We need a vertical steam autoclave for small clinics and teaching labs that sterilise glassware, instruments and cloths but have no steam supply. Staff pour in water, load from the top, shut the lid and start an automatic cycle at 121 or 134 °C. I want at least 40 litres of chamber, with the load in two layers, each taking items 170 mm tall and 15 kg in all. It runs from a 220 V, 50 Hz, 16 A socket and should be hot within an hour from cold when empty. The exhaust goes to a hose with a G1/2 union.

One person must close or open it without tools, in under a minute and with no more than 150 N of pull. The lid has to lock before the pressure reaches 0.05 MPa and stay locked until it is below 0.02. It mustn't heat unless the lid is in place, and the heat must go off by itself if it runs dry or a control fails. Pressure-loaded parts need a margin of 1.5 on yield at the highest pressure the safety valve allows. Reckon on six cycles a day for ten years.

It stands in a bay 650 mm square with the lid shut, not counting cord and hoses. Keep the loading edge under 1 m and the whole thing under 1,350 mm, even with the lid raised. One person rolls it out and parks it, so stay under 100 kg dry, and it mustn't tip if somebody leans on the open lid with 150 N. We expect to sell 1,500 a year at about €1,900, so it should cost us no more than €950 to build.

# The design

**What the steam asks for**

Saturated steam at 134 °C is 0.203 MPa above atmosphere. I put a pressure switch at 0.225 MPa and the safety valve at 0.24 MPa, and size against 0.24.

Two layers of 170 mm items settle the height. Two stacked baskets of 205 mm stand on a shelf, with water and heaters below it: 550 mm from floor to seat. A bore of 340 mm then gives 49.9 L, less about 1.3 L for the rounded bottom edge. A 400 mm bore would hold more per layer, but thrust grows with the square of the bore, by 38%, and the bay is only 650 mm.

The gasket's lip seals at 348 mm diameter, so the steam lifts the lid with 0.24 × 95,100 mm² = 22.8 kN. I estimate 3.4 kN to squeeze the gasket. Adding the two, which is pessimistic, gives 26 kN.

**Holding down 26 kN by hand**

Eight swing bolts round the flange would carry 3.3 kN each, which is easy. But that is eight nuts per closing inside a minute, and one lock can't guard all eight. A bayonet ring closes in part of a turn, but it needs a large ring and a lid with machined teeth, which is hard to fit into €950. I choose one beam across the lid with one screw and a handwheel. The beam swings on a pivot post and hooks under the head of a catch post.

The posts stand 236 mm from the axis, each taking 13 kN. They screw into lugs on the vessel and pass through holes in the cabinet's top, so the cabinet carries no pressure load. Their weakest section is the 16.4 mm thread relief: 13,000 / 211 = 62 MPa. The open-sided hook adds bending, so both are 420 stainless hardened to 30 HRC. The load sits 63 mm outside the shell, which makes 820 N m. A 6 mm doubler, 150 mm tall, spreads that over the 3 mm wall.

At mid-span the beam sees 13,000 × 236 = 3.07 million N mm. It is 48 mm deep and 62 wide there, but the nut's bore takes 36 mm of the width, so the stress is 3.07 million / 9,980 = 307 MPa. Annealed 304 would yield at about 205. I use 42CrMo4 at 34 HRC, good for about 880 MPa, chrome plated. I estimate 490 MPa from bending at the edge of the bore, still to be tested. The crown is in tension, so the guide pin's hole stays blind. Milled from solid, the arch needs a 26 kg block for a beam of about 7.5 kg. Investment casting saves that steel and cutting; only the seats and holes are machined.

The screw is Tr28x5, of hardened 420 like the posts, in an aluminium bronze nut. Its lead angle is 3.6°, so it holds itself. With friction of 0.15, 3.4 kN takes about 13 N m, or 114 N at the rim's 114 mm radius. The wheel is phenolic, compression moulded over a steel hub, because the lid beneath it is hot. Bare, lid and flange would meet hands at up to 134 °C, so a 5 mm silicone cover lies over the lid with about 5 mm of air beneath it, and a silicone guard ring stands 30 mm high round the flange. Six turns raise the lid 30 mm, and the lid's lowest edge then clears the flange by 20 mm and the guard ring by 10. A guide pin stops the lid turning with the screw.

**A lid that can't be fooled**

Steam lifts a 6 mm pin in the lid's boss through a rolling diaphragm into a ring of twelve holes on the screw. The wheel can then turn back only about 30°, which is 0.42 mm of lift against 1.5 mm of bead squeeze. At rest the diaphragm may seal on the 12 mm port below it. Spring and pin weigh on it with 2.9 N, so it lifts by 2.9 / 113 = 0.026 MPa. Once up, the whole 314 mm² works, and the pin leaves the ring only at 3.3 / 314 = 0.011 MPa.

For the closed position, the lid's rim carries a pilot of 336 mm that enters the bore. If the lid is more than 5 mm off centre, the pilot lands on the flange and holds the rim 14 mm up. The gasket hangs 7 mm below the rim and the door switch's pin stands 9 mm high, so neither is reached. Closer than that, the pilot's taper guides the lid in.

**Water, heat and air**

Two 1.5 kW heaters draw 13.6 A. A flat 8 mm bottom across the whole bore would be simplest to fit them to, but at a water test of 0.45 MPa it sees 1.24 × 0.45 × 170² / 8² = 252 MPa and yields. So the bottom is a 3 mm dished head round a flat 8 mm plate of 160 mm, where the same sum gives 56 MPa before its holes.

Five litres stand about 70 mm deep. The vent sits above that and below the shelf, since air is heavier than steam and collects low. The level probe's bare tip starts 10 mm above the heaters. A contactor breaks both poles. Its coil is fed through the door switch and pressure switch, and a manual-reset cut-out at 160 °C lies in the heaters' line. A solid-state relay that fails shorted therefore defeats none of them.

**Making 1,500 a year**

The wetted steel is nearly all 304. The shell is laser cut, rolled and seam welded, so it wants one plain butt seam. Bottom, lid dome and lid pad are spun over mandrels, which cost far less than drawing dies at this number; their centre holes come afterwards. Flange and lid rim are turned rings, and the rim's groove is open to a face. The cabinet is 1 mm sheet, punched or laser cut and folded, with no press dies of its own. Only the control pod gets an injection mould, because it needs screw bosses, a film seat and even walls. The gasket, the lid's cover and the guard ring are compression-moulded silicone. Valves, gauge, sensors, heaters, breaker and castors are bought with standard threads.

**Putting it together**

Weld and water-test the vessel, then fit posts, heaters and insulation. Spot weld the cabinet to the base, add castors and electrics, and wire them while there is room. Lower the vessel in on its four legs, then fit valves, pipes, pod, left side and the top with its guard ring glued on. The lid, its cover glued to the rim, is joined to the beam on the bench: nut and bush in, screw up from below, lid up to meet it, retainer screws driven with an angled key, then the wheel. Shelf and baskets go in, the head drops onto the pivot with the lid screwed up, and the back cover closes last.

**Against the brief**

- Chamber 40 L: met, 48.6 L.
- Items 170 mm tall: met, 192 mm under the basket handles.
- 15 kg a layer: the shelf rests see about 40 MPa; the shelf and the basket floors are to be tested.
- 121 and 134 °C: controls set for both; to be tested.
- Hot in an hour: heating 5 L and all 90 kg as if it were steel takes 7.5 MJ, or 42 minutes, before vent losses. To be tested.
- 16 A socket: met, 13.6 A. G1/2 union: met.
- Under a minute without tools: six turns and a swing; to be timed.
- Pull of 150 N: 114 N estimated, to be tested.
- Lock at 0.05 and 0.02 MPa: 0.026 and 0.011 calculated, to be tested.
- No heat without the lid, and shut-off when dry or faulty: provided, to be tested.
- Margin of 1.5: missed at the beam. Bending alone leaves 1.8, and 1.6 if the pressure overshoots the valve's setting by 10%, but I estimate that the nut's 0.08 mm press fit adds 150 MPa round the bore, which leaves 880 / 640 = 1.4, and 1.3 with the overshoot. The nut needs a lighter fit, with its set screw let into it, or the beam more width there. In 304, which yields near 158 MPa at 138 °C, the screw would have only about 1.5 and 1.4 at its cross hole; hardened 420, good for at least 500 MPa at that heat, gives over 4. Beam, posts, lug welds, lid and dished bottom are to be proved with strain gauges.
- Six cycles a day for ten years, 21,900 closings: the nut's thread turns under about 1.7 MPa; to be tested. Fatigue at the beam's bore and in the lug and lid welds is to be worked out.
- Bay of 650 mm: met, about 580 by 560 mm, pedals and tap included.
- Loading edge under 1 m: met, 900 mm at the top of the guard ring. Height under 1,350 mm: met, 1,190 mm with the lid raised.
- Mass under 100 kg: met as drawn, 90 kg; the feet, tap bolt, cap and ribs still to come must stay within the other 10. Rolling and parking: two fixed castors, and two swivels with total locks; to be tested.
- Tipping: about 21 kg swings out to 371 mm from the centre. With the fixed castors at 210 mm, it takes about 280 N straight down on the beam's end. Met by calculation for a downward lean. Not met sideways: pushed outward at the wheel, 1.15 m up, it can tip at (69 × 0.21 − 21 × 0.16) × 9.81 / 1.15 = 95 N, and pushed toward the back, with the swivel wheels turned inward, at (69 × 0.161 + 21 × 0.137) × 9.81 / 1.15 = 119 N. Pulled toward the front, the lid swings round to 69 mm in front of the centre, and the machine can tip at (69 × 0.161 + 21 × 0.103) × 9.81 / 1.15 = 113 N. Pushed toward the pedals, the lid swings back to its stop over the chamber, and 90 × 0.149 × 9.81 / 1.15 = 114 N is enough. Fixed feet just off the floor must stand out beyond the castors on all four sides. By the same sums, 150 N asks for a reach from the centre of at least 282 mm on the side that the lid swings to, 207 at the back, 212 in front and 196 on the pedals' side, and more for the lean before they land. That lean, and how the 3 mm base carries the feet clear of the swivelling castors, are to be worked out and tested.
- €950: not costed; parts and labour must be priced before release. The single screw, cast beam, spun heads and folded sheet serve it.

The weak spots are these. The bead is squeezed only about 10%, so the seal leans on its lip. The door switch makes up to 3 mm before full clamp, so it proves that the lid is in, not that it is tight. A door pin 1.5 mm shorter would make it only in the last 1.5 mm, once the bead lands. Steam at 134 °C takes back an estimated 0.7 mm of that, as its 0.203 × 95,100 = 19.3 kN bends the beam, and the wheel's free turn 0.42 mm; what the lugs give must be measured before the pin's length is fixed. How hot the lid's cover and the guard ring get is to be tested. On the rim the cover has no air beneath it. With 0.25 W/m K in the silicone and 10 W/m² K from its surface to a room at 20 °C, I estimate 20 + 114 × 0.1 / (0.1 + 0.02) = 115 °C there, which can still burn. It needs ribs that hold it off the rim; their height is to be worked out. The retainer under the beam stays bare, and so do the lid's underside and the flange's face once the lid is open. The retainer needs a silicone cap, the other two a hot-surface mark and gloves for the user. Nothing stops someone opening the drain tap under pressure. Its knob needs a bolt worked by chamber pressure, like the lid's; how steam reaches it and where it catches the knob are to be worked out. The thick closure parts also make this a heavy machine for its volume.

**Tipping and scalding, still to be designed out**

The model that follows has no feet beyond the castors, no bolt on the tap, no shorter door pin, no cap on the retainer, no hot-surface mark, no lighter fit for the beam's nut and no ribs between the lid's cover and rim. Tipping, scalding, burns at the rim and retainer, a loose lid and the beam's margin all hold up its release.

design.py (build123d, millimetres) builds the pieces and their assembly, and ends with product, the parts list, where each made piece names the folder of its shop programs. Its other words: bodies: what moves as one, the first standing still; joins: how the copies of a body hold; joints: a tree, each at 0 in the pose drawn; stops: copies that meet at the end of a range; followers: pushed along until they touch; rolls: how it runs on the floor; springs: their two ends; cables: drawn only; order: each copy with the way it comes from, and how far; show: about six seconds of the product at work; along: threaded on before the wire is fixed; carries: the load of its use; yearly: how many are made in a year; spec: the ratings, loads, sizes and flows of such a product; harnesses: wires and cables with their ends, holds and runs, cut to length; fills: oil, gas, sand, potting or vacuum in a vessel, not drawn. Part 1 of 3:

FILE: design.py
"""Vertical steam autoclave, 50 L, with a swing beam and a handwheel."""

from math import acos, cos, degrees, radians, sin, sqrt, tan

from build123d import *


# Cabinet
CAB, SKIRT_Z, TOP_Z, SHEET = 490, 60, 870, 1
WALL = CAB / 2
LIP, LIP_GAP, RETURN = 22, 0.8, 25  # the top lies against the two walls that it is screwed to, and clears the others
BASE_Z, BASE_T, BASE_FLANGE = 102, 3, 40
LOUVRE_L, LOUVRE_W, LOUVRE_H = 78, 11, 4
LOUVRE_Y, LOUVRE_Z, LOUVRE_PITCH, LOUVRES = 133, 781, 16, 8
CLINCH, CLEAR4 = 5.4, 4.5  # holes for M4 clinch nuts and screws
COVER_X, COVER_ZS, TOP_SCREW_Y = WALL - 14, (130, 470, 810), 170
TOP_SCREW_Z, FOOT_SCREW_Y, FOOT_SCREW_Z = TOP_Z - 13, 110, 78
TOP_GAP = 3  # round the flange and the posts, closed by lip seals
VENT_L, VENT_W, VENT_Y, VENT_PITCH, VENTS = 90, 6, -212, 14, 9  # air inlet in the base
CASTOR_Y, WHEEL_D, TRAIL = 175, 75, 26
SWIVEL_X, FIXED_X = -175, 210  # fixed castors stand far out on the side that the lid swings to
PEDAL_PIN, PEDAL_LIFT, PEDAL_T = (-19, 78.5), 6, 3  # the swivel castors' brakes
HEEL, HEEL_SLOPE, HEEL_FLOOR, HEEL_END, HEEL_STOP = (10.2, 12), 5, 18, 40, 25  # the pedal's heel, measured from its pin
DETENT_W, DETENT_NOSE, DETENT_STEM, DETENT_BACK, DETENT_TRAVEL = 8, 1, 4, 14, 2  # the plunger in the heel
RIVET_D, CAM_W, CAM_R = 4, 4, 44  # across the fork: the heel's stops, and the square bar that the plunger snaps past
BRAKE_SPRING = {"wire": 1.5, "outer": 8, "active_coils": 7, "free_length": 20.5, "fitted_length": 18}
DRAIN_Z, DRAIN_GAP, EXHAUST_Y, EXHAUST_Z = 170, 3, 185, 155
BREAKER_Y, BREAKER_Z, BREAKER_NOSE, BREAKER_HOLES = -116, 196, (36, 44), 56
BEZEL, BEZEL_T, TOGGLE_Z, TOGGLE_SWING, POLES = (52, 72), 2, -10, 60, (-9, 9)
TAIL_T, TAIL_FLOOR, TAIL_END, RIDGE_R, RIDGE_SLOPE = 7.5, 2, 16.5, 18, 10  # the toggle's tails and the ridges behind them, measured from its axle
THIMBLE_D, THIMBLE_BORE, THIMBLE_L = 5, 4, 13  # the hollow plunger in each tail
BREAKER_SPRING = {"wire": 0.5, "outer": 3.8, "active_coils": 18, "free_length": 22, "fitted_length": 17}
GLAND_Y, GLAND_Z, GLAND_D, CORD_D = -210, 175, 25, 12

# Pipe threads to ISO 228: major diameter, pitch, tap drill; thread sealant seals them and holds each fitting as turned
G14, G12 = (13.157, 1.337, 11.8), (20.955, 1.814, 19)

# Vessel
BORE, DEPTH, PLATE = 340, 550, 3
R_IN, R_OUT = BORE / 2, BORE / 2 + PLATE
FLANGE_D, FLANGE_H, NECK, SEAT_Z = 400, 28, 8, TOP_Z + 20
FLOOR_Z, LUG_Z = SEAT_Z - DEPTH, SEAT_Z - FLANGE_H
DISH_H, CROWN, KNUCKLE, FLOOR_D, FLOOR_T = 75, BORE, BORE / 10, 160, 8  # a dished head to DIN 28011 round a thick plate
SHELL_Z = FLOOR_Z + DISH_H
SHELL_H = LUG_Z - NECK - SHELL_Z
DOUBLER_ARC, DOUBLER_H, DOUBLER_T = 40, 150, 6
LUG_X, LUG_L, LUG_W, LUG_H, LUG_MITRE, LUG_SCREW_Z = R_OUT + DOUBLER_T, 90, 40, 85, 35, -18
LEG_W, LEG_T, LEG_BEND, LEG_Z, FOOT, FOOT_HOLE = 40, 6, 12, 475, 44, 32
SOCKET_L, SMALL_SOCKET, LARGE_SOCKET = 13, (22, 18), (30, 25)  # outside, spigot
PIPE_Y, TEE_Z, STEAM_Z, SENSOR_ANGLE, IMMERSION = 212, 590, 442, -20, 60  # vent and sensor lie between the water and the shelf
RELIEF_X, RELIEF_Y, RELIEF_Z, RELIEF_D, RELIEF_END, ELBOW_H, OUTLET_H, TEST_RING_H = -80, 216, 690, 12, 45, 28, 28, 87
HEATER_X, HEATER_Y, HEATER_R, HEATER_H, HEATER_D, HEATER_THREAD = 32, 40, 125, 32, 10, 16
HEATER_BACK, BULB_D, BULB_L, SEAL_BORE, SEAL_CORD, SEAL_SEAT = 109, 6, 90, 18, 2.5, 1.95
PROBE_Y, BOSS_X, BOSS_D, BOSS_H = 58, 55, 16, 10
DRAIN_D, DRAIN_WALL, DRAIN_BEND = 25, 2, 50
VENT_D, VENT_BEND, VENT_X, VENT_IN, NIPPLE_IN, NIPPLE_OUT = 8, 24, -58, -17, 18, 55
WRAP_T, WRAP_TOP, WRAP_NOTCHES = 12, 830, ((225, 46, 705), (45, 46, 705))  # middle, degrees, floor
WRAP_WINDOWS = [(90, 12, z - 18, z + 18) for z in (TEE_Z, RELIEF_Z)]
REST_D, REST_L, REST_ANGLES, SHELF_Z, SHELF_D, SHELF_T = 8, 20, (30, 150, 270), 456, 334, 2
RIB, RIB_R, RIB_H, FINGER_D = (50, 8), 130, 4, 30
REST_Z = SHELF_Z - REST_D / 2
BASKET_D, BASKET_H, BASKET_WIRE, GRIP_W, GRIP_X, GRIP_LEG, GRIP_BEND = 320, 205, 6, 126, 108, 36, 12
HOLE_D, HOLE_PITCH, SLOT, SLOT_ROWS, SLOTS = 10, 28, (45, 5), (50, 100, 150), 30

# Closure; heights are above the cabinet's top, and x runs along the beam toward the pivot
BEAM_ANGLE, POST_R, POST_D, STUD_L, SWING = 45, 236, 40, 30, 105
BEAM_L, END_X, END_W, MID_W = 536, 208, 42, 62
END_LOW, END_HIGH, ARCH_LOW, ARCH_HIGH = 99, 130, 151, 199
CATCH_SHOULDER, CATCH_NECK, NECK_FILLET, HEAD_H, HEAD_CROWN, END_PLAY = 83, 22, 1.5, 10, 5, 0.5
JOURNAL, BUSH_D, BUSH_FLANGE, SHIM = 24, 29, 9, 1
PIVOT_D, SLEEVE_PLAY, SLEEVE_FOOT = 32, 0.3, 48  # the post in its sleeve, and the sleeve's foot under the top
KEY_D, KEY_BORE, KEY_L, KEY_R, KEY_PROUD = 8, 7.97, 20, 20.5, 4.5  # the pin that keys that foot
DOG_FROM, DOG_ARC, DOG_H = 90, 60, 8.5  # the stop of the swing
SCREW_D, LEAD, ROOT_D, GROOVE_TIP, SHANK = 28, 5, 22.5, 1.8, 22  # Tr28x5
NUT_D, NUT_COLLAR, NUT_LOW, NUT_SEAT, NUT_HIGH, NUT_BORE = 36, 44, 148, 154, 198, 23
TIP_Z, THREAD_LOW, THREAD_HIGH, SQUARE = 96, 119, 222, 17
WHEEL_OD, WHEEL_RIM, WHEEL_Z, HUB_D, HUB_LOW, HUB_HIGH, INSERT_D = 256, 28, 253, 56, 225, 259, 34
RIM_LOW, RIM_HIGH, RIM_BORE, DOME_D = 24, 42, 328, 348
LID_COVER_T, LID_SKIRT_T, LID_SKIRT_LOW = 5, 3, 32  # the skirt ends above the guard ring, and open it clears the shelf's way out
GUARD_D, GUARD_BORE, GUARD_H, GUARD_NOTCH = 420, 411, 30, (10, 3)  # between the flange's seal and the posts'; the raised lid passes over it
# The rim's pilot enters the bore only with the beam home: else it holds the lid off the gasket's seat and the door pin.
PILOT_D, PILOT_LOW, PILOT_LEAD = BORE - 4, 10, (2, 4)
DOME_Z, DOME_R, DOME_FOOT, PAD_D, PAD_T = 93, 275, 8, 176, 8
GROOVE_IN, GROOVE_OUT, GROOVE_H, DOVETAIL, SQUEEZE, LIP_SQUEEZE = 178, 190, 9, 0.8, 1.5, 3
BEAD_R, BEAD_W, BEAD_ROOT, LIP_R, LIP_T, CHANNEL_W, CHANNEL_H = 184.5, 3, 22, 174, 2.5, 9, 3
CAP_D, CAP_LOW, CAP_HIGH, CAP_SCREW_R = 75, 113, 118, 31
SPIGOT_D, SPIGOT_LOW, RECESS_D, DISC_SEAT, DISC_T = 72, 58, 48, 23, 4
RING_D, RING_T, RING_HOLES, RING_HOLE_H, RING_PLAY, CROSS_PIN = 46, 14, 12, 4.5, 0.3, 6
GUIDE_D, GUIDE_BORE, GUIDE_L, GUIDE_R, GUIDE_ANGLE, GUIDE_SEAT = 8, 7.97, 60, 30, 45, 16  # keeps the lid from turning under the beam; behind the screw
RING_Z = CAP_LOW - RING_PLAY - RING_T
RECESS_Z = RING_Z - 1
LOCK_R, LOCK_BORE, PISTON_D, PISTON_TOP, LOCK_ROOF, LOCK_D, LOCK_LIFT = 17.5, 24, 16, 68.5, 84, 6, 4.5
SKIN, ROLL_H, HEM_D, HEM_T, HEM_SEAT, CLAMP_D, CLAMP_T, CLAMP_PORT = 0.6, 4, 32, 2, 1.6, 70, 3, 12  # the lock's diaphragm and its clamp
LOCK_SPRING = {"wire": 0.8, "outer": 13, "active_coils": 5, "free_length": 22, "fitted_length": LOCK_ROOF - PISTON_TOP}
LIFT = NUT_LOW - CAP_HIGH
PLUNGER_X, PLUNGER_Y, PLUNGER_D, PLUNGER_LIFT, SWITCH_Z = 193, 28, 4, 5, LUG_Z - 12
SWITCH_HOLES = [(PLUNGER_X + x, SWITCH_Z - 14) for x in (-3, 19)]

# Control pod; x and y are on its face, z stands off the cabinet
POD_X, POD_Z, POD_W, POD_H, POD_D, POD_WALL = 158, 670, 132, 304, 45, 2.5
FILM_T, FILM = 0.3, (122, 294)
LCD_Y, LCD, WINDOW, WINDOW_T = 78, (78, 54), (88, 64), 1
KEY_Y, ARROW_KEY, WORD_KEY, KEY_H, KEY_TRAVEL = -53, (27, 21), (32, 22), 0.8, 0.3
KEYS = [(0, KEY_Y + 25, ARROW_KEY), (0, KEY_Y - 25, ARROW_KEY), (-29, KEY_Y, WORD_KEY), (29, KEY_Y, WORD_KEY)]
BOARD, BOARD_Y, BOARD_T, BOARD_FACE = (104, 214), 12, 1.6, 36.8
BOARD_HOLES = [(s * x, y) for x, y in ((24, KEY_Y - 24), (24, KEY_Y + 24), (46, 113)) for s in (-1, 1)]
POD_SCREWS = [(180, POD_W / 2, -125), (180, POD_W / 2, 60), (270, POD_H / 2, 45)]  # left and below: side, its distance, place along it
POD_SCREW_Z, BRACKET, BRACKET_T = 12, 20, 2
PLUG_Y, HATCH = -6, (96, 44)  # opening behind the pod

# Electrics on the base, behind the left side
RELAY_AT, CUTOUT_AT, CONTACTOR_AT, SUPPLY_AT, EARTH_AT = (-170, 72), (-200, 22), (-180, -22), (-170, -75), (185, -50)
RELAY_HOLES, CUTOUT_HOLES, CONTACTOR_HOLES, SUPPLY_HOLES, UNIT_FOOT, RESET_H = 90, 52, 62, 100, 2, 24

UP = (Align.CENTER, Align.CENTER, Align.MIN)
CUT = Mode.SUBTRACT


def rod(d, low, high, at=(0, 0), mode=Mode.ADD):
    with Locations((*at, low)):
        Cylinder(d / 2, high - low, align=UP, mode=mode)


def slab(x, y, low, high, at=(0, 0), mode=Mode.ADD):
    with Locations((*at, low)):
        Box(x, y, high - low, align=UP, mode=mode)


def hexagon(flats, low, high):
    """A hexagon with its corners turned off."""
    r, h = flats / 2, min(0.09 * flats, (high - low) / 4)
    with BuildPart() as part:
        with BuildSketch(Plane.XY.offset(low)):
            RegularPolygon(r, 6, major_radius=False)
        extrude(amount=high - low)
        add(turned([(0, low), (r, low), (1.16 * r, low + h), (1.16 * r, high - h), (r, high), (0, high)]), mode=Mode.INTERSECT)
    return part.part


def turned(points):
    with BuildPart() as part:
        with BuildSketch(Plane.XZ):
            Polygon(*points, align=None)
        revolve(axis=Axis.Z)
    return part.part


def ring(outside, bore, high):
    return turned([(bore / 2, 0), (outside / 2, 0), (outside / 2, high), (bore / 2, high)])


def strip(points, t, inside=None):
    """The section of a sheet along its middle line; bends have one thickness inside, if not said."""
    with BuildSketch() as section:
        with BuildLine():
            FilletPolyline(*points, radius=(inside or t) + t / 2)
        trace(line_width=t)
    return section.sketch


def pipe(points, radius, d, bore=0):
    with BuildPart() as part:
        with BuildLine() as path:
            FilletPolyline(*points, radius=radius)
        with BuildSketch(Plane(points[0], z_dir=Vector(points[1]) - Vector(points[0]))):
            Circle(d / 2)
            if bore:
                Circle(bore / 2, mode=CUT)
        sweep(path=path.wire())
    return part.part


def spun(mandrel, t, centre_hole):
    """A shell of thickness t on the outside of a mandrel's line."""
    with BuildPart() as part:
        with BuildSketch(Plane.XZ):
            with BuildLine():
                add(mandrel.offset_2d(t, side=Side.RIGHT, closed=True))
            make_face()
        revolve(axis=Axis.Z)
        rod(centre_hole, -t, 4 * t, mode=CUT)
    return part.part


def helical_groove(root, crest, low, turns):
    """One solid a turn of a 30 degree trapezoidal groove."""
    flank = GROOVE_TIP / 2 + abs(crest - root) * tan(radians(15))
    with BuildPart() as turn:
        with BuildSketch(Plane.XZ):
            Polygon((root, -GROOVE_TIP / 2), (crest, -flank), (crest, flank), (root, GROOVE_TIP / 2), align=None)
        sweep(path=Helix(LEAD, LEAD, root, mode=Mode.PRIVATE), is_frenet=True)
    return [Pos(0, 0, low + k * LEAD) * turn.part for k in range(turns)]


# ---------------------------------------------------------------- Cabinet

RIGHT = Plane((WALL, 0, 0), x_dir=(0, 1, 0), z_dir=(1, 0, 0))  # x is the product's y, y its z
LEFT = Plane((-WALL, 0, 0), x_dir=(0, -1, 0), z_dir=(-1, 0, 0))
BACK = Plane((0, WALL, 0), x_dir=(-1, 0, 0), z_dir=(0, 1, 0))
FRONT = Plane((0, -WALL, 0), x_dir=(1, 0, 0), z_dir=(0, -1, 0))
LOUVRE_PLACES = [(s * LOUVRE_Y, LOUVRE_Z - k * LOUVRE_PITCH) for s in (-1, 1) for k in range(LOUVRES)]
RIGHT_HOLES = [(0, DRAIN_Z, 28), (EXHAUST_Y, EXHAUST_Z, 22), (GLAND_Y, GLAND_Z, GLAND_D + 0.5),
               *[(BREAKER_Y, BREAKER_Z + s * BREAKER_HOLES / 2, 3.4) for s in (-1, 1)]]
BREAKER_WINDOW = (BREAKER_NOSE[0] + 1, BREAKER_NOSE[1] + 1)
COVER_SCREWS = [(s * COVER_X, z) for s in (-1, 1) for z in COVER_ZS]
TOP_SCREWS_BACK = [(s * COVER_X, TOP_SCREW_Z) for s in (-1, 1)]
TOP_SCREWS_LEFT = [(s * TOP_SCREW_Y, TOP_SCREW_Z) for s in (-1, 1)]
SIDE_SCREWS = [(COVER_X, z) for z in COVER_ZS]
FOOT_SCREWS = [(s * FOOT_SCREW_Y, FOOT_SCREW_Z) for s in (-1, 1)]
SIDE_HOLES = [*[(at, CLEAR4) for at in SIDE_SCREWS + FOOT_SCREWS], *[(at, CLINCH) for at in TOP_SCREWS_LEFT], ((-CUTOUT_AT[1], BASE_Z + RESET_H), 8)]
CABINET_TOP, SIDE_EDGE = TOP_Z - 2 * SHEET, 3 * SHEET - WALL


def pierce(plane, places, d):
    with Locations(plane), Locations(*places):
        Cylinder(d / 2, 4 * SHEET, mode=CUT)


def make_cabinet():
    m = WALL - SHEET / 2
    with BuildPart() as hood:
        with BuildSketch(Plane.YZ):
            Polygon((-LOUVRE_W / 2, 0), (LOUVRE_W / 2, 0), (-LOUVRE_W / 2, LOUVRE_H), align=None)
        extrude(amount=LOUVRE_L / 2, both=True)
        with BuildSketch(Plane.XZ):
            Trapezoid(LOUVRE_L, LOUVRE_H, 45, align=(Align.CENTER, Align.MIN))
        extrude(amount=LOUVRE_W, both=True, mode=Mode.INTERSECT)
    with BuildPart() as part:
        with BuildSketch(Plane.XY.offset(SKIRT_Z)):
            add(strip([(SHEET - m, RETURN - WALL), (SHEET - m, -m), (m, -m), (m, m), (WALL - RETURN, m)], SHEET))
        extrude(amount=CABINET_TOP - SKIRT_Z)
        with Locations(RIGHT), Locations(*LOUVRE_PLACES):
            add(hood.part)
            add(Pos(0, 0, -SHEET) * hood.part, mode=CUT)
        for y, z, d in RIGHT_HOLES:
            pierce(RIGHT, [(y, z)], d)
        with Locations(RIGHT), Locations((BREAKER_Y, BREAKER_Z)):
            Box(*BREAKER_WINDOW, 4 * SHEET, mode=CUT)
        with Locations(FRONT), Locations((POD_X, POD_Z + PLUG_Y)):
            Box(*HATCH, 4 * SHEET, mode=CUT)
        pierce(LEFT, SIDE_SCREWS, CLINCH)
        pierce(BACK, COVER_SCREWS + TOP_SCREWS_BACK, CLINCH)
    return part.part


def make_left_side():  # it comes off for work on the electrics
    m = WALL - SHEET / 2
    with BuildPart() as part:
        with BuildSketch(Plane.XY.offset(SKIRT_Z)):
            add(strip([(RETURN - WALL, m), (-m, m), (-m, SIDE_EDGE)], SHEET))
        extrude(amount=CABINET_TOP - SKIRT_Z)
        pierce(BACK, COVER_SCREWS + TOP_SCREWS_BACK, CLINCH)
        for at, d in SIDE_HOLES:
            pierce(LEFT, [at], d)
    return part.part


def tray(half, top, flange, t):
    """A square sheet with four flanges folded down."""
    m = half - t / 2
    with BuildPart() as part:
        for plane in (Plane.XZ, Plane.YZ):
            with BuildSketch(plane):
                add(strip([(-m, top - flange), (-m, top - t / 2), (m, top - t / 2), (m, top - flange)], t))
            extrude(amount=half - 2 * t, both=True)
    return part.part


def polar(r, angle):
    return r * cos(radians(angle)), r * sin(radians(angle))


TOP_HALF, TOP_AT = WALL + LIP_GAP / 2 + SHEET, (LIP_GAP / 2, -LIP_GAP / 2)
TOP_HOLES = [((0, 0), FLANGE_D + 2 * TOP_GAP), *[(polar(s * POST_R, BEAM_ANGLE), POST_D + 2 * TOP_GAP) for s in (-1, 1)]]
LEG_ANGLES = (45, 135, 225, 315)
FEET = [polar(R_OUT + FOOT_HOLE, a) for a in LEG_ANGLES]
CASTORS = [(x, s * CASTOR_Y) for x in (SWIVEL_X, FIXED_X) for s in (-1, 1)]
UNITS = ((RELAY_AT, RELAY_HOLES), (CUTOUT_AT, CUTOUT_HOLES), (CONTACTOR_AT, CONTACTOR_HOLES), (SUPPLY_AT, SUPPLY_HOLES))
UNIT_SCREWS = [(x + s * pitch / 2, y) for (x, y), pitch in UNITS for s in (-1, 1)]
BASE_HOLES = [*[(at, 12.5) for at in CASTORS], *[(at, 9) for at in FEET], (EARTH_AT, 5.3)]
BASE_SLOTS = [*[((0, VENT_Y + k * VENT_PITCH), (VENT_L, VENT_W)) for k in range(VENTS)], ((RELIEF_X - 5, RELIEF_Y), (RELIEF_D + 16, RELIEF_D + 4))]
BASE_FLAT, BASE_NOTCH_Y = WALL - SHEET - 2 * BASE_T, RETURN + 2 - WALL
COVER_HOLES = [*[(at, CLEAR4) for at in COVER_SCREWS], ((0, TEE_Z), 70), ((0, RELIEF_Z + ELBOW_H + TEST_RING_H), 50)]
COVER_W, COVER_TOP = CAB - 4 * SHEET, TOP_Z - LIP - 1


def make_top():
    with BuildPart() as part:
        add(Pos(*TOP_AT) * tray(TOP_HALF, TOP_Z, LIP, SHEET))
        for at, d in TOP_HOLES:
            rod(d, TOP_Z - SHEET, TOP_Z, at, CUT)
        pierce(BACK, TOP_SCREWS_BACK, CLEAR4)
        pierce(LEFT, TOP_SCREWS_LEFT, CLEAR4)
    return part.part


def make_base():
    with BuildPart() as part:
        add(tray(WALL - SHEET, BASE_Z, BASE_FLANGE, BASE_T))
        with BuildSketch(Plane.XY.offset(BASE_Z)):
            for at, d in BASE_HOLES:
                with Locations(at):
                    Circle(d / 2)
            for at, size in BASE_SLOTS:
                with Locations(at):
                    SlotOverall(*size)
            with Locations(*UNIT_SCREWS):
                Circle(1.5)  # M3
        extrude(amount=-BASE_T, mode=CUT)
        with Locations((-BASE_FLAT, BASE_NOTCH_Y, BASE_Z)):  # room for the cabinet's return
            Box(RETURN, RETURN, BASE_FLANGE, align=Align.MAX, mode=CUT)
        with Locations(LEFT), Locations(*FOOT_SCREWS):
            Cylinder(2, 4 * BASE_T, mode=CUT)  # M4
    return part.part


def make_back_cover():
    with BuildPart() as part:
        with BuildSketch():
            with Locations((0, SKIRT_Z)):
                RectangleRounded(COVER_W, COVER_TOP - SKIRT_Z, 3, align=(Align.CENTER, Align.MIN))
            for at, d in COVER_HOLES:
                with Locations(at):
                    Circle(d / 2, mode=CUT)
        extrude(amount=SHEET)
    return part.part


def make_bezel():
    with BuildPart() as part:
        with BuildSketch():
            RectangleRounded(*BEZEL, 5)
            Rectangle(*BREAKER_WINDOW, mode=CUT)
            with GridLocations(0, BREAKER_HOLES, 1, 2):
                Circle(1.7, mode=CUT)
        extrude(amount=BEZEL_T)
    return part.part


# ---------------------------------------------------------------- Vessel

SMALL_PORTS = [(90, TEE_Z), (SENSOR_ANGLE, STEAM_Z), (90, STEAM_Z)]
SHELL_PORTS = [*[(*at, SMALL_SOCKET[1]) for at in SMALL_PORTS], (90, RELIEF_Z, LARGE_SOCKET[1]), *[(angle, REST_Z, REST_D) for angle in REST_ANGLES]]
HEATER_LEGS = [(s * HEATER_X, t * HEATER_Y) for t in (1, -1) for s in (-1, 1)]
FLOOR_PORTS = [(0, PROBE_Y), (-BOSS_X, 0)]  # G1/4, for the level probe and the cut-out's capillary


def radial(angle, r, z):
    """A place whose z points outward from the chamber's axis, with y upward."""
    return Plane((*polar(r, angle), z), x_dir=(*polar(1, angle + 90), 0), z_dir=(*polar(1, angle), 0)).location


def make_shell():
    with BuildPart() as part:
        add(ring(2 * R_OUT, BORE, SHELL_H))
        for angle, z, d in SHELL_PORTS:
            with Locations(radial(angle, R_IN, z - SHELL_Z)):
                Cylinder(d / 2, 4 * PLATE, mode=CUT)
    return part.part


def on_sphere(r, x):
    return x, r - sqrt(r * r - x * x)


APEX = on_sphere(CROWN, FLOOR_D / 2)[1]


def bottom_line():
    knee = on_sphere(CROWN, CROWN * (R_IN - KNUCKLE) / (CROWN - KNUCKLE))
    side = (R_IN, CROWN - sqrt((CROWN - KNUCKLE) ** 2 - (R_IN - KNUCKLE) ** 2))
    with BuildLine(mode=Mode.PRIVATE) as line:
        RadiusArc((0, 0), knee, -CROWN)
        RadiusArc(knee, side, -KNUCKLE)
        Line(side, (R_IN, APEX + DISH_H))
    return line.wire()


def make_bottom():
    return spun(bottom_line(), PLATE, FLOOR_D)


def make_floor_plate():
    with BuildPart() as part:
        add(ring(FLOOR_D, DRAIN_D, FLOOR_T))
        for at in HEATER_LEGS:
            rod(HEATER_THREAD + 0.5, 0, FLOOR_T, at, CUT)
        for at in FLOOR_PORTS:
            rod(G14[0], 0, FLOOR_T, at, CUT)
    return part.part


FLANGE = [(R_IN, -FLANGE_H - NECK), (R_OUT, -FLANGE_H - NECK), (R_OUT, -FLANGE_H), (FLANGE_D / 2, -FLANGE_H),
          (FLANGE_D / 2, -1), (FLANGE_D / 2 - 1, 0), (R_IN + 1, 0), (R_IN, -1)]
PLUNGER_HOLE = PLUNGER_D + 0.2


def make_flange():
    with BuildPart() as part:
        add(turned(FLANGE))
        rod(PLUNGER_HOLE, -FLANGE_H, 0, (PLUNGER_X, PLUNGER_Y), CUT)
    return part.part


def make_doubler():  # spreads a lug's load over the shell
    with BuildPart() as part:
        with BuildSketch(Plane.XZ.rotated((0, 0, -DOUBLER_ARC / 2))):
            with Locations((R_OUT, 0)):
                Rectangle(DOUBLER_T, DOUBLER_H, align=Align.MIN)
        revolve(axis=Axis.Z, revolution_arc=DOUBLER_ARC)
    return part.part


def make_lug():
    drop = LUG_L / 2 * tan(radians(LUG_MITRE))
    with BuildPart() as part:
        with BuildSketch(Plane.XZ):
            Polygon((LUG_X, 0), (LUG_X, -LUG_H - drop), (LUG_X + LUG_L, -LUG_H + drop), (LUG_X + LUG_L, 0), align=None)
        extrude(amount=LUG_W / 2, both=True)
        rod(20, -LUG_H, 0, (POST_R, 0), CUT)  # M20
        rod(KEY_BORE, KEY_PROUD - KEY_L - 1, 0, (POST_R + KEY_R, 0), CUT)
        with Locations(Plane((POST_R, 0, LUG_SCREW_Z), z_dir=(0, -1, 0))):
            Cylinder(3, LUG_W, align=UP, mode=CUT)  # M6
        with Locations(*[Plane((x, LUG_W / 2, z - LUG_Z), z_dir=(0, -1, 0)) for x, z in SWITCH_HOLES]):
            Cylinder(1.5, 7, align=UP, mode=CUT)  # M3
            Cylinder(1.25, 9, align=UP, mode=CUT)
    return part.part


LEG_PATH = [(LEG_T / 2, 0, LEG_Z - BASE_Z), (LEG_T / 2, 0, LEG_T / 2), (FOOT, 0, LEG_T / 2)]


def make_leg():
    with BuildPart() as part:
        with BuildSketch(Plane.XZ):
            add(strip([(x, z) for x, _, z in LEG_PATH], LEG_T, LEG_BEND))
        extrude(amount=LEG_W / 2, both=True)
        rod(9, 0, LEG_T, (FOOT_HOLE, 0), CUT)
    return part.part


def socket_line(outside, spigot):
    return [(spigot / 2, -PLATE), (spigot / 2, 0), (outside / 2, 0), (outside / 2, SOCKET_L - 0.5), (outside / 2 - 0.5, SOCKET_L)]


def socket(sizes, thread):
    return turned([(thread[0] / 2, -PLATE), *socket_line(*sizes), (thread[0] / 2, SOCKET_L)])


def make_small_socket():  # G1/4
    return socket(SMALL_SOCKET, G14)


def make_large_socket():  # G1/2
    return socket(LARGE_SOCKET, G12)


def make_weld_boss():  # M5
    return ring(BOSS_D, 5, BOSS_H)


DRAIN_END = WALL - SHEET - DRAIN_GAP - SOCKET_L - PLATE
DRAIN_PATH = [(0, 0, FLOOR_Z), (0, 0, DRAIN_Z), (DRAIN_END, 0, DRAIN_Z)]
VENT_PATH = [(VENT_IN, PIPE_Y, STEAM_Z), (VENT_X, PIPE_Y, STEAM_Z), (VENT_X, EXHAUST_Y, EXHAUST_Z), (WALL - 7, EXHAUST_Y, EXHAUST_Z)]
OUTLET_Z = RELIEF_Z + ELBOW_H + OUTLET_H
RELIEF_PATH = [(VENT_IN, RELIEF_Y, OUTLET_Z), (RELIEF_X, RELIEF_Y, OUTLET_Z), (RELIEF_X, RELIEF_Y, RELIEF_END)]


def make_drain_pipe():
    return pipe(DRAIN_PATH, DRAIN_BEND, DRAIN_D, DRAIN_D - 2 * DRAIN_WALL)


def make_vent_tube():
    return pipe(VENT_PATH, VENT_BEND, VENT_D, VENT_D - 2)


def make_relief_tube():  # leads the safety valve's steam to the floor
    return pipe(RELIEF_PATH, VENT_BEND, RELIEF_D, RELIEF_D - 2)


# G1/2 for the locknut and, at the tip, for a hose union; z = 0 is the wall's inner face
NIPPLE = [(6, -NIPPLE_IN), (6, -4), (14, -4), (14, 0), (9, 0), (9, 3), (G12[0] / 2, 4.5), (G12[0] / 2, NIPPLE_OUT - 1.5), (9, NIPPLE_OUT)]
NIPPLE_BORE, NIPPLE_MOUTH, NIPPLE_SEAT, NIPPLE_FLATS, FLATS_LOW, FLATS_H = VENT_D + 0.1, 12, 20, 19, 20, 10


def make_exhaust_nipple():
    with BuildPart() as part:
        add(turned([*NIPPLE, (NIPPLE_MOUTH / 2, NIPPLE_OUT), (NIPPLE_MOUTH / 2, NIPPLE_SEAT), (NIPPLE_BORE / 2, NIPPLE_SEAT), (NIPPLE_BORE / 2, -NIPPLE_IN)]))
        with BuildSketch(Plane.XY.offset(FLATS_LOW)):  # a spanner holds it here
            Circle(G12[0])
            RegularPolygon(NIPPLE_FLATS / 2, 6, major_radius=False, mode=CUT)
        extrude(amount=FLATS_H, mode=CUT)
    return part.part


def make_insulation():
    with BuildPart() as part:
        add(ring(2 * (R_OUT + WRAP_T), 2 * R_OUT, WRAP_TOP - LEG_Z))
        for middle, span, floor, roof in [*[(*notch, WRAP_TOP) for notch in WRAP_NOTCHES], *WRAP_WINDOWS]:
            with Locations(Location((0, 0, floor - LEG_Z), (0, 0, middle - span / 2))):
                add(Solid.make_cylinder(WALL, roof - floor, angle=span), mode=CUT)
    return part.part


def make_shelf_rest():
    with BuildPart() as part:
        rod(REST_D, 0, REST_L)
    return part.part


def perforations(d):
    grid = [(i * HOLE_PITCH, j * HOLE_PITCH) for j in range(-6, 7) for i in range(-6, 7)]
    return [(x, y) for x, y in grid if sqrt(x * x + y * y) < d / 2 - 2 * HOLE_D]


def perforated_disc(d, t, holes):
    with BuildPart() as part:
        with BuildSketch():
            Circle(d / 2)
            with Locations(*holes):
                Circle(HOLE_D / 2, mode=CUT)
        extrude(amount=t)
    return part.part


BASKET_IN = BASKET_D - 2 * SHEET
HOOP_R = (BASKET_IN - BASKET_WIRE) / 2
GRIP_END = sqrt(HOOP_R ** 2 - (GRIP_W / 2) ** 2)
GRIP_SIDE = [(GRIP_END, -GRIP_W / 2, -GRIP_LEG), (GRIP_END, -GRIP_W / 2, 0), (GRIP_X, -GRIP_W / 2, 0)]
GRIP_PATH = [*GRIP_SIDE, *[(x, -y, z) for x, y, z in GRIP_SIDE[::-1]]]


FINGER_HOLES = [(s * HOLE_PITCH, 0) for s in (-1, 1)]
SHELF_HOLES = [(x, y) for x, y in perforations(SHELF_D) if (x, y) not in FINGER_HOLES and (x * y or abs(x + y) < RIB_R - RIB[0] + HOLE_D)]


def make_shelf():  # its ribs keep the basket's floor off its holes
    with BuildPart() as rib:
        with BuildSketch(Plane.XY.offset(SHELF_T)):
            SlotOverall(RIB[0] + 2 * RIB_H, RIB[1] + 2 * RIB_H)
        extrude(amount=RIB_H, taper=45)
    with BuildPart() as part:
        add(perforated_disc(SHELF_D, SHELF_T, SHELF_HOLES))
        with PolarLocations(RIB_R, 4):
            add(rib.part)
            add(Pos(0, 0, -SHELF_T) * rib.part, mode=CUT)
        for at in FINGER_HOLES:
            rod(FINGER_D, 0, SHELF_T, at, CUT)
    return part.part


def make_basket_floor():
    return perforated_disc(BASKET_IN, SHEET, perforations(BASKET_IN))


def make_basket_wall():
    with BuildPart() as slot:
        with BuildSketch():
            SlotOverall(*SLOT, rotation=90)
        extrude(amount=2 * SHEET, both=True)
    with BuildPart() as part:
        add(ring(BASKET_D, BASKET_IN, BASKET_H))
        with Locations(*[radial((k + 0.5) * 360 / SLOTS, BASKET_D / 2, z) for k in range(SLOTS) for z in SLOT_ROWS]):
            add(slot.part, mode=CUT)
    return part.part


def make_basket_hoop():
    with BuildPart() as part:
        Torus(HOOP_R, BASKET_WIRE / 2)
    return part.part


def make_basket_handle():
    return pipe(GRIP_PATH, GRIP_BEND, BASKET_WIRE)


# ---------------------------------------------------------------- Closure

SLOT_W, SLOT_CHAMFER, SET_SCREW_Z = CATCH_NECK + 4, 2, 175
GUIDE_AT, GUIDE_ROOF = polar(GUIDE_R, GUIDE_ANGLE), CAP_LOW - GUIDE_SEAT + GUIDE_L + LIFT + 1


def beam_blank():
    end = BEAM_L / 2
    with BuildPart() as part:
        with BuildSketch(Plane.XZ) as side:
            with BuildLine():
                Polyline((-END_X, END_LOW), (-end, END_LOW), (-end, END_HIGH), (-END_X, END_HIGH))
                ThreePointArc((-END_X, END_HIGH), (0, ARCH_HIGH), (END_X, END_HIGH))
                Polyline((END_X, END_HIGH), (end, END_HIGH), (end, END_LOW), (END_X, END_LOW))
                ThreePointArc((END_X, END_LOW), (0, ARCH_LOW), (-END_X, END_LOW))
            make_face()
            fillet(side.vertices().filter_by(lambda v: abs(v.X) < end - 1), 20)
        extrude(amount=MID_W, both=True)
        with BuildSketch():  # it swells round the nut
            with BuildLine():
                Line((-end, -END_W / 2), (-end, END_W / 2))
                for s in (-1, 1):
                    Line((-end, s * END_W / 2), (-180, s * END_W / 2))
                    Spline((-180, s * END_W / 2), (0, s * MID_W / 2), (180, s * END_W / 2), tangents=[(1, 0), (1, 0)])
                    Line((180, s * END_W / 2), (end, s * END_W / 2))
                Line((end, -END_W / 2), (end, END_W / 2))
            make_face()
        extrude(amount=2 * ARCH_HIGH, mode=Mode.INTERSECT)
        fillet([e for e in part.edges() if e.bounding_box().size.X > 1 or abs(e.center().X) > end - 1], 2)
        with BuildSketch(Plane.XY.offset(END_HIGH - SLOT_CHAMFER)) as slot:  # it opens to the rear
            with Locations((-POST_R, (END_W + SLOT_W - CATCH_NECK) / 2)):
                SlotCenterToCenter(END_W, SLOT_W, rotation=90)
        extrude(amount=-END_HIGH, mode=CUT)
        extrude(slot.sketch, amount=SLOT_CHAMFER + 1, taper=-45, mode=CUT)
    return part.part


def make_beam():
    with BuildPart() as part:
        add(beam_blank())
        rod(NUT_D, 0, ARCH_HIGH + 1, mode=CUT)
        rod(NUT_COLLAR + 1, 0, NUT_SEAT, mode=CUT)
        rod(BUSH_D, 0, ARCH_HIGH, (POST_R, 0), CUT)
        rod(GUIDE_D + 1, 0, GUIDE_ROOF, GUIDE_AT, CUT)  # blind, as the crown is in tension
        with Locations(Plane((0, 0, SET_SCREW_Z), z_dir=(0, 1, 0))):
            Cylinder(3, MID_W, align=UP, mode=CUT)  # M6
    return part.part


PRESS = 0.08
BEAM_NUT = [(NUT_COLLAR / 2, NUT_LOW), (NUT_COLLAR / 2, NUT_SEAT), ((NUT_D + PRESS) / 2, NUT_SEAT), ((NUT_D + PRESS) / 2, NUT_HIGH - 1), (NUT_D / 2 - 0.5, NUT_HIGH)]
GROOVE_START = THREAD_LOW - LEAD
NUT_GROOVE = GROOVE_START + 5.5 * LEAD


def make_beam_nut():
    with BuildPart() as part:
        add(turned([(NUT_BORE / 2, NUT_LOW), *BEAM_NUT, (NUT_BORE / 2, NUT_HIGH)]))
        for turn in helical_groove(SCREW_D / 2 + 0.25, NUT_BORE / 2 - 0.3, NUT_GROOVE, 12):
            add(turn, mode=CUT)
    return part.part


SCREW_TOP, SHANK_FIT, SQUARE_FIT = HUB_HIGH + 17, SHANK - 0.04, SQUARE - 0.08
SCREW = [(SHANK_FIT / 2 - 2, TIP_Z), (SHANK_FIT / 2, TIP_Z + 2), (SHANK_FIT / 2, THREAD_LOW), (SCREW_D / 2, THREAD_LOW + 3), (SCREW_D / 2, THREAD_HIGH - 3),
         (SHANK / 2, THREAD_HIGH), (SHANK / 2, HUB_HIGH - 3), (7, HUB_HIGH - 3), (7, SCREW_TOP - 1.5), (5.5, SCREW_TOP)]  # M14 at the top
PIN_Z, PIN_ANGLE = RING_Z + RING_T - 4.5, 180 / RING_HOLES


def make_screw():
    with BuildPart() as part:
        add(turned([(0, TIP_Z), *SCREW, (0, SCREW_TOP)]))
        for turn in helical_groove(ROOT_D / 2, SCREW_D / 2 + 0.3, GROOVE_START, 23):
            add(turn, mode=CUT)
        with BuildSketch(Plane.XY.offset(HUB_LOW)):
            Circle(SCREW_D)
            Rectangle(SQUARE_FIT, SQUARE_FIT, mode=CUT)
        extrude(amount=HUB_HIGH - HUB_LOW, mode=CUT)
        with Locations(radial(PIN_ANGLE, 0, PIN_Z)):
            Cylinder(CROSS_PIN / 2, SCREW_D, mode=CUT)
    return part.part


def make_lock_ring():  # the lock pin rises into one of its holes
    with BuildPart() as part:
        add(Pos(0, 0, RING_Z) * ring(RING_D, SHANK, RING_T))
        with Locations((0, 0, RING_Z)), PolarLocations(LOCK_R, RING_HOLES):
            Cylinder(LOCK_D / 2 + 0.5, RING_HOLE_H, align=UP, mode=CUT)
        with Locations(radial(PIN_ANGLE, 0, PIN_Z)):
            Cylinder(CROSS_PIN / 2, RING_D + 2, mode=CUT)
    return part.part


def make_wheel_hub():  # knurled
    with BuildPart() as part:
        rod(INSERT_D, HUB_LOW, HUB_HIGH)
        slab(SQUARE, SQUARE, HUB_LOW, HUB_HIGH, mode=CUT)
    return part.part


def make_handwheel():
    r = (WHEEL_OD - WHEEL_RIM) / 2
    with BuildPart() as part:
        with Locations((0, 0, WHEEL_Z)):
            Torus(r, WHEEL_RIM / 2)
        add(turned([(0, HUB_LOW), (HUB_D / 2 - 3, HUB_LOW), (HUB_D / 2, HUB_LOW + 3), (HUB_D / 2 + 2, WHEEL_Z), (HUB_D / 2 + 1, HUB_HIGH - 2), (HUB_D / 2 - 1, HUB_HIGH), (0, HUB_HIGH)]))
        for angle in (45, 165, 285):  # spokes
            with BuildSketch(radial(angle, 0, WHEEL_Z)):
                Ellipse(14, 5.5)
            extrude(amount=r)
        with BuildSketch(Plane.XZ) as hollow:  # the rim is cored from below
            with Locations((r, WHEEL_Z + 4)):
                Trapezoid(9, WHEEL_RIM, 87, align=(Align.CENTER, Align.MAX))
            fillet(hollow.vertices().group_by(Axis.Y)[-1], 2.5)
        revolve(axis=Axis.Z, mode=CUT)
        rod(INSERT_D, HUB_LOW, HUB_HIGH, mode=CUT)
    return part.part


POST_LOW = LUG_Z - TOP_Z
BUSH_LOW, JOURNAL_TOP, JOURNAL_FIT = END_LOW - BUSH_FLANGE, END_HIGH + END_PLAY, JOURNAL - 0.12


def stud(d, z):
    """M20 with its relief, under a shoulder of diameter d."""
    return [(8.5, z - STUD_L), (10, z - STUD_L + 1.5), (10, z - 6.5), (8.2, z - 4.5), (8.2, z), (d / 2, z)]


PIVOT_STUD, CATCH_STUD = stud(PIVOT_D, POST_LOW), stud(POST_D, POST_LOW + SHIM)
PIVOT_TOP = [(PIVOT_D / 2, BUSH_LOW), (JOURNAL_FIT / 2, BUSH_LOW), (JOURNAL_FIT / 2, JOURNAL_TOP), (10, JOURNAL_TOP), (10, JOURNAL_TOP + 20.5), (8.5, JOURNAL_TOP + 22)]  # M20
CATCH_TOP = [(POST_D / 2, CATCH_SHOULDER - 1), (POST_D / 2 - 1, CATCH_SHOULDER), (CATCH_NECK / 2, CATCH_SHOULDER), (CATCH_NECK / 2, JOURNAL_TOP),
             (POST_D / 2, JOURNAL_TOP), (POST_D / 2, JOURNAL_TOP + HEAD_H)]
CROWN_R = ((POST_D / 2) ** 2 + HEAD_CROWN ** 2) / (2 * HEAD_CROWN)
SPANNER_D, SPANNER_DEEP, SPANNER_Z, PIVOT_SPANNER_Z = 4, 8, POST_LOW + SHIM + 3, 20  # for a pin spanner
SLEEVE_BORE, KEYWAY = PIVOT_D + SLEEVE_PLAY, (KEY_D + 0.2, KEY_PROUD + 0.5)
SLEEVE = [(SLEEVE_FOOT / 2, POST_LOW), (SLEEVE_FOOT / 2, POST_LOW + KEY_PROUD), (POST_D / 2, POST_LOW + KEY_PROUD), (POST_D / 2, BUSH_LOW + DOG_H)]
SLEEVE_CUT, BUSH_CUT = (DOG_FROM + DOG_ARC, DOG_FROM + 360), (DOG_FROM - SWING, DOG_FROM + DOG_ARC + 3)


def sector(start, end, low, high):
    return Location((0, 0, low), (0, 0, start)) * Solid.make_cylinder(POST_D, high - low, angle=end - start)


def make_pivot_post():
    with BuildPart() as part:
        add(turned([(0, PIVOT_STUD[0][1]), *PIVOT_STUD, *PIVOT_TOP, (0, PIVOT_TOP[-1][1])]))
        with Locations(radial(0, PIVOT_D / 2, PIVOT_SPANNER_Z)):
            Cylinder(SPANNER_D / 2, 2 * SPANNER_DEEP, mode=CUT)
    return part.part


def make_pivot_sleeve():  # it slips over the post, and the bush stops at its dog
    with BuildPart() as part:
        add(turned([(SLEEVE_BORE / 2, POST_LOW), *SLEEVE, (SLEEVE_BORE / 2, SLEEVE[-1][1])]))
        add(sector(*SLEEVE_CUT, BUSH_LOW - SLEEVE_PLAY, END_LOW), mode=CUT)
        slab(POST_D / 2, KEYWAY[0], POST_LOW, POST_LOW + KEYWAY[1], (KEY_R, 0), CUT)
    return part.part


def make_catch_post():
    apex = (0, CATCH_TOP[-1][1] + HEAD_CROWN)
    with BuildPart() as part:
        with BuildSketch(Plane.XZ) as section:
            with BuildLine():
                Polyline(apex, (0, CATCH_STUD[0][1]), *CATCH_STUD, *CATCH_TOP)
                RadiusArc(apex, CATCH_TOP[-1], CROWN_R)
            make_face()
            fillet(section.vertices().filter_by(lambda v: abs(v.X - CATCH_NECK / 2) < 0.01), NECK_FILLET)
        revolve(axis=Axis.Z)
        with Locations(radial(0, POST_D / 2, SPANNER_Z)):
            Cylinder(SPANNER_D / 2, 2 * SPANNER_DEEP, mode=CUT)
    return part.part


BUSH = [(POST_D / 2, BUSH_LOW), (POST_D / 2, END_LOW), ((BUSH_D + PRESS) / 2, END_LOW), ((BUSH_D + PRESS) / 2, END_HIGH - 1), (BUSH_D / 2 - 0.5, END_HIGH)]
NOTCH_H = BUSH_FLANGE + 0.5


def make_pivot_bush():
    with BuildPart() as part:
        add(turned([(JOURNAL / 2, BUSH_LOW), *BUSH, (JOURNAL / 2, END_HIGH)]))
        add(sector(*BUSH_CUT, BUSH_LOW, BUSH_LOW + NOTCH_H), mode=CUT)  # the dog runs here
    return part.part


GROOVE = [(GROOVE_IN, RIM_LOW), (GROOVE_IN, RIM_LOW + GROOVE_H), (GROOVE_OUT + DOVETAIL, RIM_LOW + GROOVE_H), (GROOVE_OUT, RIM_LOW)]
PILOT = [(PILOT_D / 2 - PILOT_LEAD[0], PILOT_LOW), (PILOT_D / 2, PILOT_LOW + PILOT_LEAD[1]), (PILOT_D / 2, RIM_LOW)]
CHANNEL = [(BEAD_R + s * CHANNEL_W / 2, RIM_LOW + GROOVE_H + h) for s, h in ((-1, 0), (-1, CHANNEL_H), (1, CHANNEL_H), (1, 0))]  # room for the squeezed gasket
GASKET_SEAT = [*GROOVE[:2], *CHANNEL, *GROOVE[2:]]
RIM = [(RIM_BORE / 2, PILOT_LOW), *PILOT, *GASKET_SEAT, (FLANGE_D / 2, RIM_LOW),
       (FLANGE_D / 2, RIM_HIGH - 2), (FLANGE_D / 2 - 2, RIM_HIGH), (DOME_D / 2, RIM_HIGH),
       (DOME_D / 2, RIM_HIGH - PLATE), (RIM_BORE / 2, RIM_HIGH - PLATE)]
DOME_H, PAD_R = DOME_Z - RIM_HIGH + PLATE, DOME_R + PLATE
BOSS_LOW = round(DOME_Z - DOME_R + sqrt((PAD_R + PAD_T) ** 2 - (SPIGOT_D / 2) ** 2), 2)


def make_lid_rim():
    return turned(RIM)

def dome_line():
    """The lid's inside, crown down as it lies on the mandrel."""
    a = acos(1 - DOME_H / (DOME_R + DOME_FOOT))
    knee, foot = on_sphere(DOME_R, DOME_R * sin(a)), ((DOME_R + DOME_FOOT) * sin(a), DOME_H)
    with BuildLine(mode=Mode.PRIVATE) as line:
        RadiusArc((0, 0), knee, -DOME_R)
        RadiusArc(knee, foot, DOME_FOOT)
        Line(foot, (DOME_D / 2, DOME_H))
    return line.wire()


def pad_line():
    return Wire(RadiusArc((0, 0), on_sphere(PAD_R, PAD_D / 2), -PAD_R, mode=Mode.PRIVATE).edge())


def make_lid_dome():
    return spun(dome_line(), PLATE, SPIGOT_D)


def make_lid_pad():
    return spun(pad_line(), PAD_T, SPIGOT_D)


DISC_Z = TIP_Z - DISC_T
BOSS_OUT = [(SPIGOT_D / 2 - 1, SPIGOT_LOW), (SPIGOT_D / 2, SPIGOT_LOW + 1), (SPIGOT_D / 2, BOSS_LOW), (CAP_D / 2, BOSS_LOW), (CAP_D / 2, CAP_LOW)]
BOSS_IN = [(RECESS_D / 2, CAP_LOW), (RECESS_D / 2, RECESS_Z), (DISC_SEAT / 2, RECESS_Z), (DISC_SEAT / 2, DISC_Z), (0, DISC_Z)]
CAP_SCREWS = [polar(CAP_SCREW_R, a) for a in (0, 90, 180, 270)]
CLAMP_SCREWS = [polar(27, a) for a in (75, 180, 285)]
CAP_TAP, CAP_DRILL, LOCK_HOLE, HEM_BORE = 10, 12, LOCK_D + 0.2, HEM_D + 1


def make_lid_boss():
    with BuildPart() as part:
        add(turned([(0, SPIGOT_LOW), *BOSS_OUT, *BOSS_IN]))
        rod(HEM_BORE, SPIGOT_LOW, SPIGOT_LOW + HEM_SEAT, (LOCK_R, 0), CUT)
        rod(LOCK_BORE, SPIGOT_LOW, LOCK_ROOF, (LOCK_R, 0), CUT)
        rod(LOCK_HOLE, LOCK_ROOF, RECESS_Z, (LOCK_R, 0), CUT)
        rod(GUIDE_BORE, CAP_LOW - GUIDE_SEAT - 1, CAP_LOW, GUIDE_AT, CUT)
        for at in CAP_SCREWS:
            rod(4, CAP_LOW - CAP_TAP, CAP_LOW, at, CUT)  # M4
            rod(3.3, CAP_LOW - CAP_DRILL, CAP_LOW, at, CUT)
        for at in CLAMP_SCREWS:
            rod(4, SPIGOT_LOW, SPIGOT_LOW + CAP_TAP, at, CUT)  # M4, blind
            rod(3.3, SPIGOT_LOW, SPIGOT_LOW + CAP_DRILL, at, CUT)
    return part.part


CAP = [(CAP_D / 2, CAP_LOW), (CAP_D / 2, CAP_HIGH - 0.5), (CAP_D / 2 - 0.5, CAP_HIGH)]
CAP_BORE, CAP_SINK = SHANK + 0.2, 9.2


def make_retainer():
    with BuildPart() as part:
        add(turned([(CAP_BORE / 2, CAP_LOW), *CAP, (CAP_BORE / 2, CAP_HIGH)]))
        with Locations(*[(*at, CAP_HIGH) for at in CAP_SCREWS]):
            CounterSinkHole(CLEAR4 / 2, CAP_SINK / 2, counter_sink_angle=90)
        rod(GUIDE_D + 0.2, CAP_LOW, CAP_HIGH, GUIDE_AT, CUT)
    return part.part


DISC_D = DISC_SEAT - 0.2


def make_thrust_disc():
    with BuildPart() as part:
        rod(DISC_D, DISC_Z, TIP_Z)
    return part.part


PISTON_LOW, HEM_LOW = SPIGOT_LOW + SKIN, SPIGOT_LOW + HEM_SEAT - HEM_T
LOCK_PIN = [(PISTON_D / 2 - 0.5, PISTON_LOW), (PISTON_D / 2, PISTON_LOW + 0.5), (PISTON_D / 2, PISTON_TOP), (5.25, PISTON_TOP),
            (5.25, LOCK_ROOF - LOCK_LIFT), (LOCK_D / 2, LOCK_ROOF - LOCK_LIFT), (LOCK_D / 2, RECESS_Z - 0.5), (LOCK_D / 2 - 0.5, RECESS_Z)]


def make_lock_pin():  # steam under the diaphragm lifts it into the lock ring
    return turned([(0, PISTON_LOW), *LOCK_PIN, (0, RECESS_Z)])


def diaphragm_face(floor, inner, outer, hem):
    """All that lies under one face of the diaphragm."""
    with BuildPart() as part:
        with BuildSketch(Plane.XZ):
            with BuildLine():
                Polyline((outer, SPIGOT_LOW + ROLL_H), (outer, hem), *[(HEM_D / 2, hem), (HEM_D / 2, HEM_LOW)] * (hem > HEM_LOW),
                         (0, HEM_LOW), (0, floor), (inner, floor), (inner, SPIGOT_LOW + ROLL_H))
                TangentArc((inner, SPIGOT_LOW + ROLL_H), (outer, SPIGOT_LOW + ROLL_H), tangent=(0, 1))
            make_face()
        revolve(axis=Axis.Z)
    return part.part


def diaphragm_outside():
    return diaphragm_face(PISTON_LOW, PISTON_D / 2, LOCK_BORE / 2, HEM_LOW + HEM_T)


def make_lock_diaphragm():
    return diaphragm_outside() - diaphragm_face(SPIGOT_LOW, PISTON_D / 2 + SKIN, LOCK_BORE / 2 - SKIN, HEM_LOW)


def clamp_outline():
    with BuildSketch() as outline:
        Circle(CLAMP_D / 2)
        with Locations((LOCK_R, 0)):
            Circle(CLAMP_PORT / 2, mode=CUT)
        with Locations(*CLAMP_SCREWS):
            Circle(CLEAR4 / 2, mode=CUT)
    return outline.sketch


def make_lock_clamp():
    with BuildPart() as part:
        extrude(clamp_outline(), amount=CLAMP_T)
    return part.part


def coil(spring):
    return ring(spring["outer"], spring["outer"] - 2 * spring["wire"], spring["fitted_length"])


def make_lock_spring():
    return coil(LOCK_SPRING)


SEAT = SEAT_Z - TOP_Z


def make_gasket():  # drawn free, so it reaches into the flange; the lip lands first and steam presses it on, and the back gives into the channel
    low, bead, lip = RIM_LOW - 0.5, SEAT - SQUEEZE, SEAT - LIP_SQUEEZE
    with BuildPart() as part:
        with BuildSketch(Plane.XZ) as section:
            Polygon(*GROOVE[::-1], (GROOVE_IN, low), (LIP_R, lip + LIP_T), (LIP_R, lip), (GROOVE_IN + 2, BEAD_ROOT), (BEAD_R - BEAD_W / 2 - 1, BEAD_ROOT),
                    (BEAD_R - BEAD_W / 2, bead), (BEAD_R + BEAD_W / 2, bead), (BEAD_R + BEAD_W / 2 + 1, BEAD_ROOT), (GROOVE_OUT, low), align=None)
            chamfer(section.vertices().group_by(Axis.Y)[1], 0.5)
        revolve(axis=Axis.Z)
    return part.part


LID_COVER = [(176, RIM_HIGH), (150, 62), (92, 95), (60, 103), (CAP_D / 2 + 0.5, 106)]  # its inside, clear of dome and pad


def make_lid_cover():  # it lies on the rim, with air over the dome
    inside = FLANGE_D / 2 + 0.2
    outside = inside + LID_SKIRT_T
    return turned([(outside, LID_SKIRT_LOW), (outside, RIM_HIGH + LID_COVER_T), *[(r, z + LID_COVER_T) for r, z in LID_COVER],
                   *LID_COVER[::-1], (inside, RIM_HIGH), (inside, LID_SKIRT_LOW)])


def make_guard_ring():  # keeps hands off the flange; spills run out by the notches
    wide, high = GUARD_NOTCH
    with BuildPart() as part:
        add(ring(GUARD_D, GUARD_BORE, GUARD_H))
        slab(GUARD_D + 2, wide, 0, high, mode=CUT)
        slab(wide, GUARD_D + 2, 0, high, mode=CUT)
    return part.part
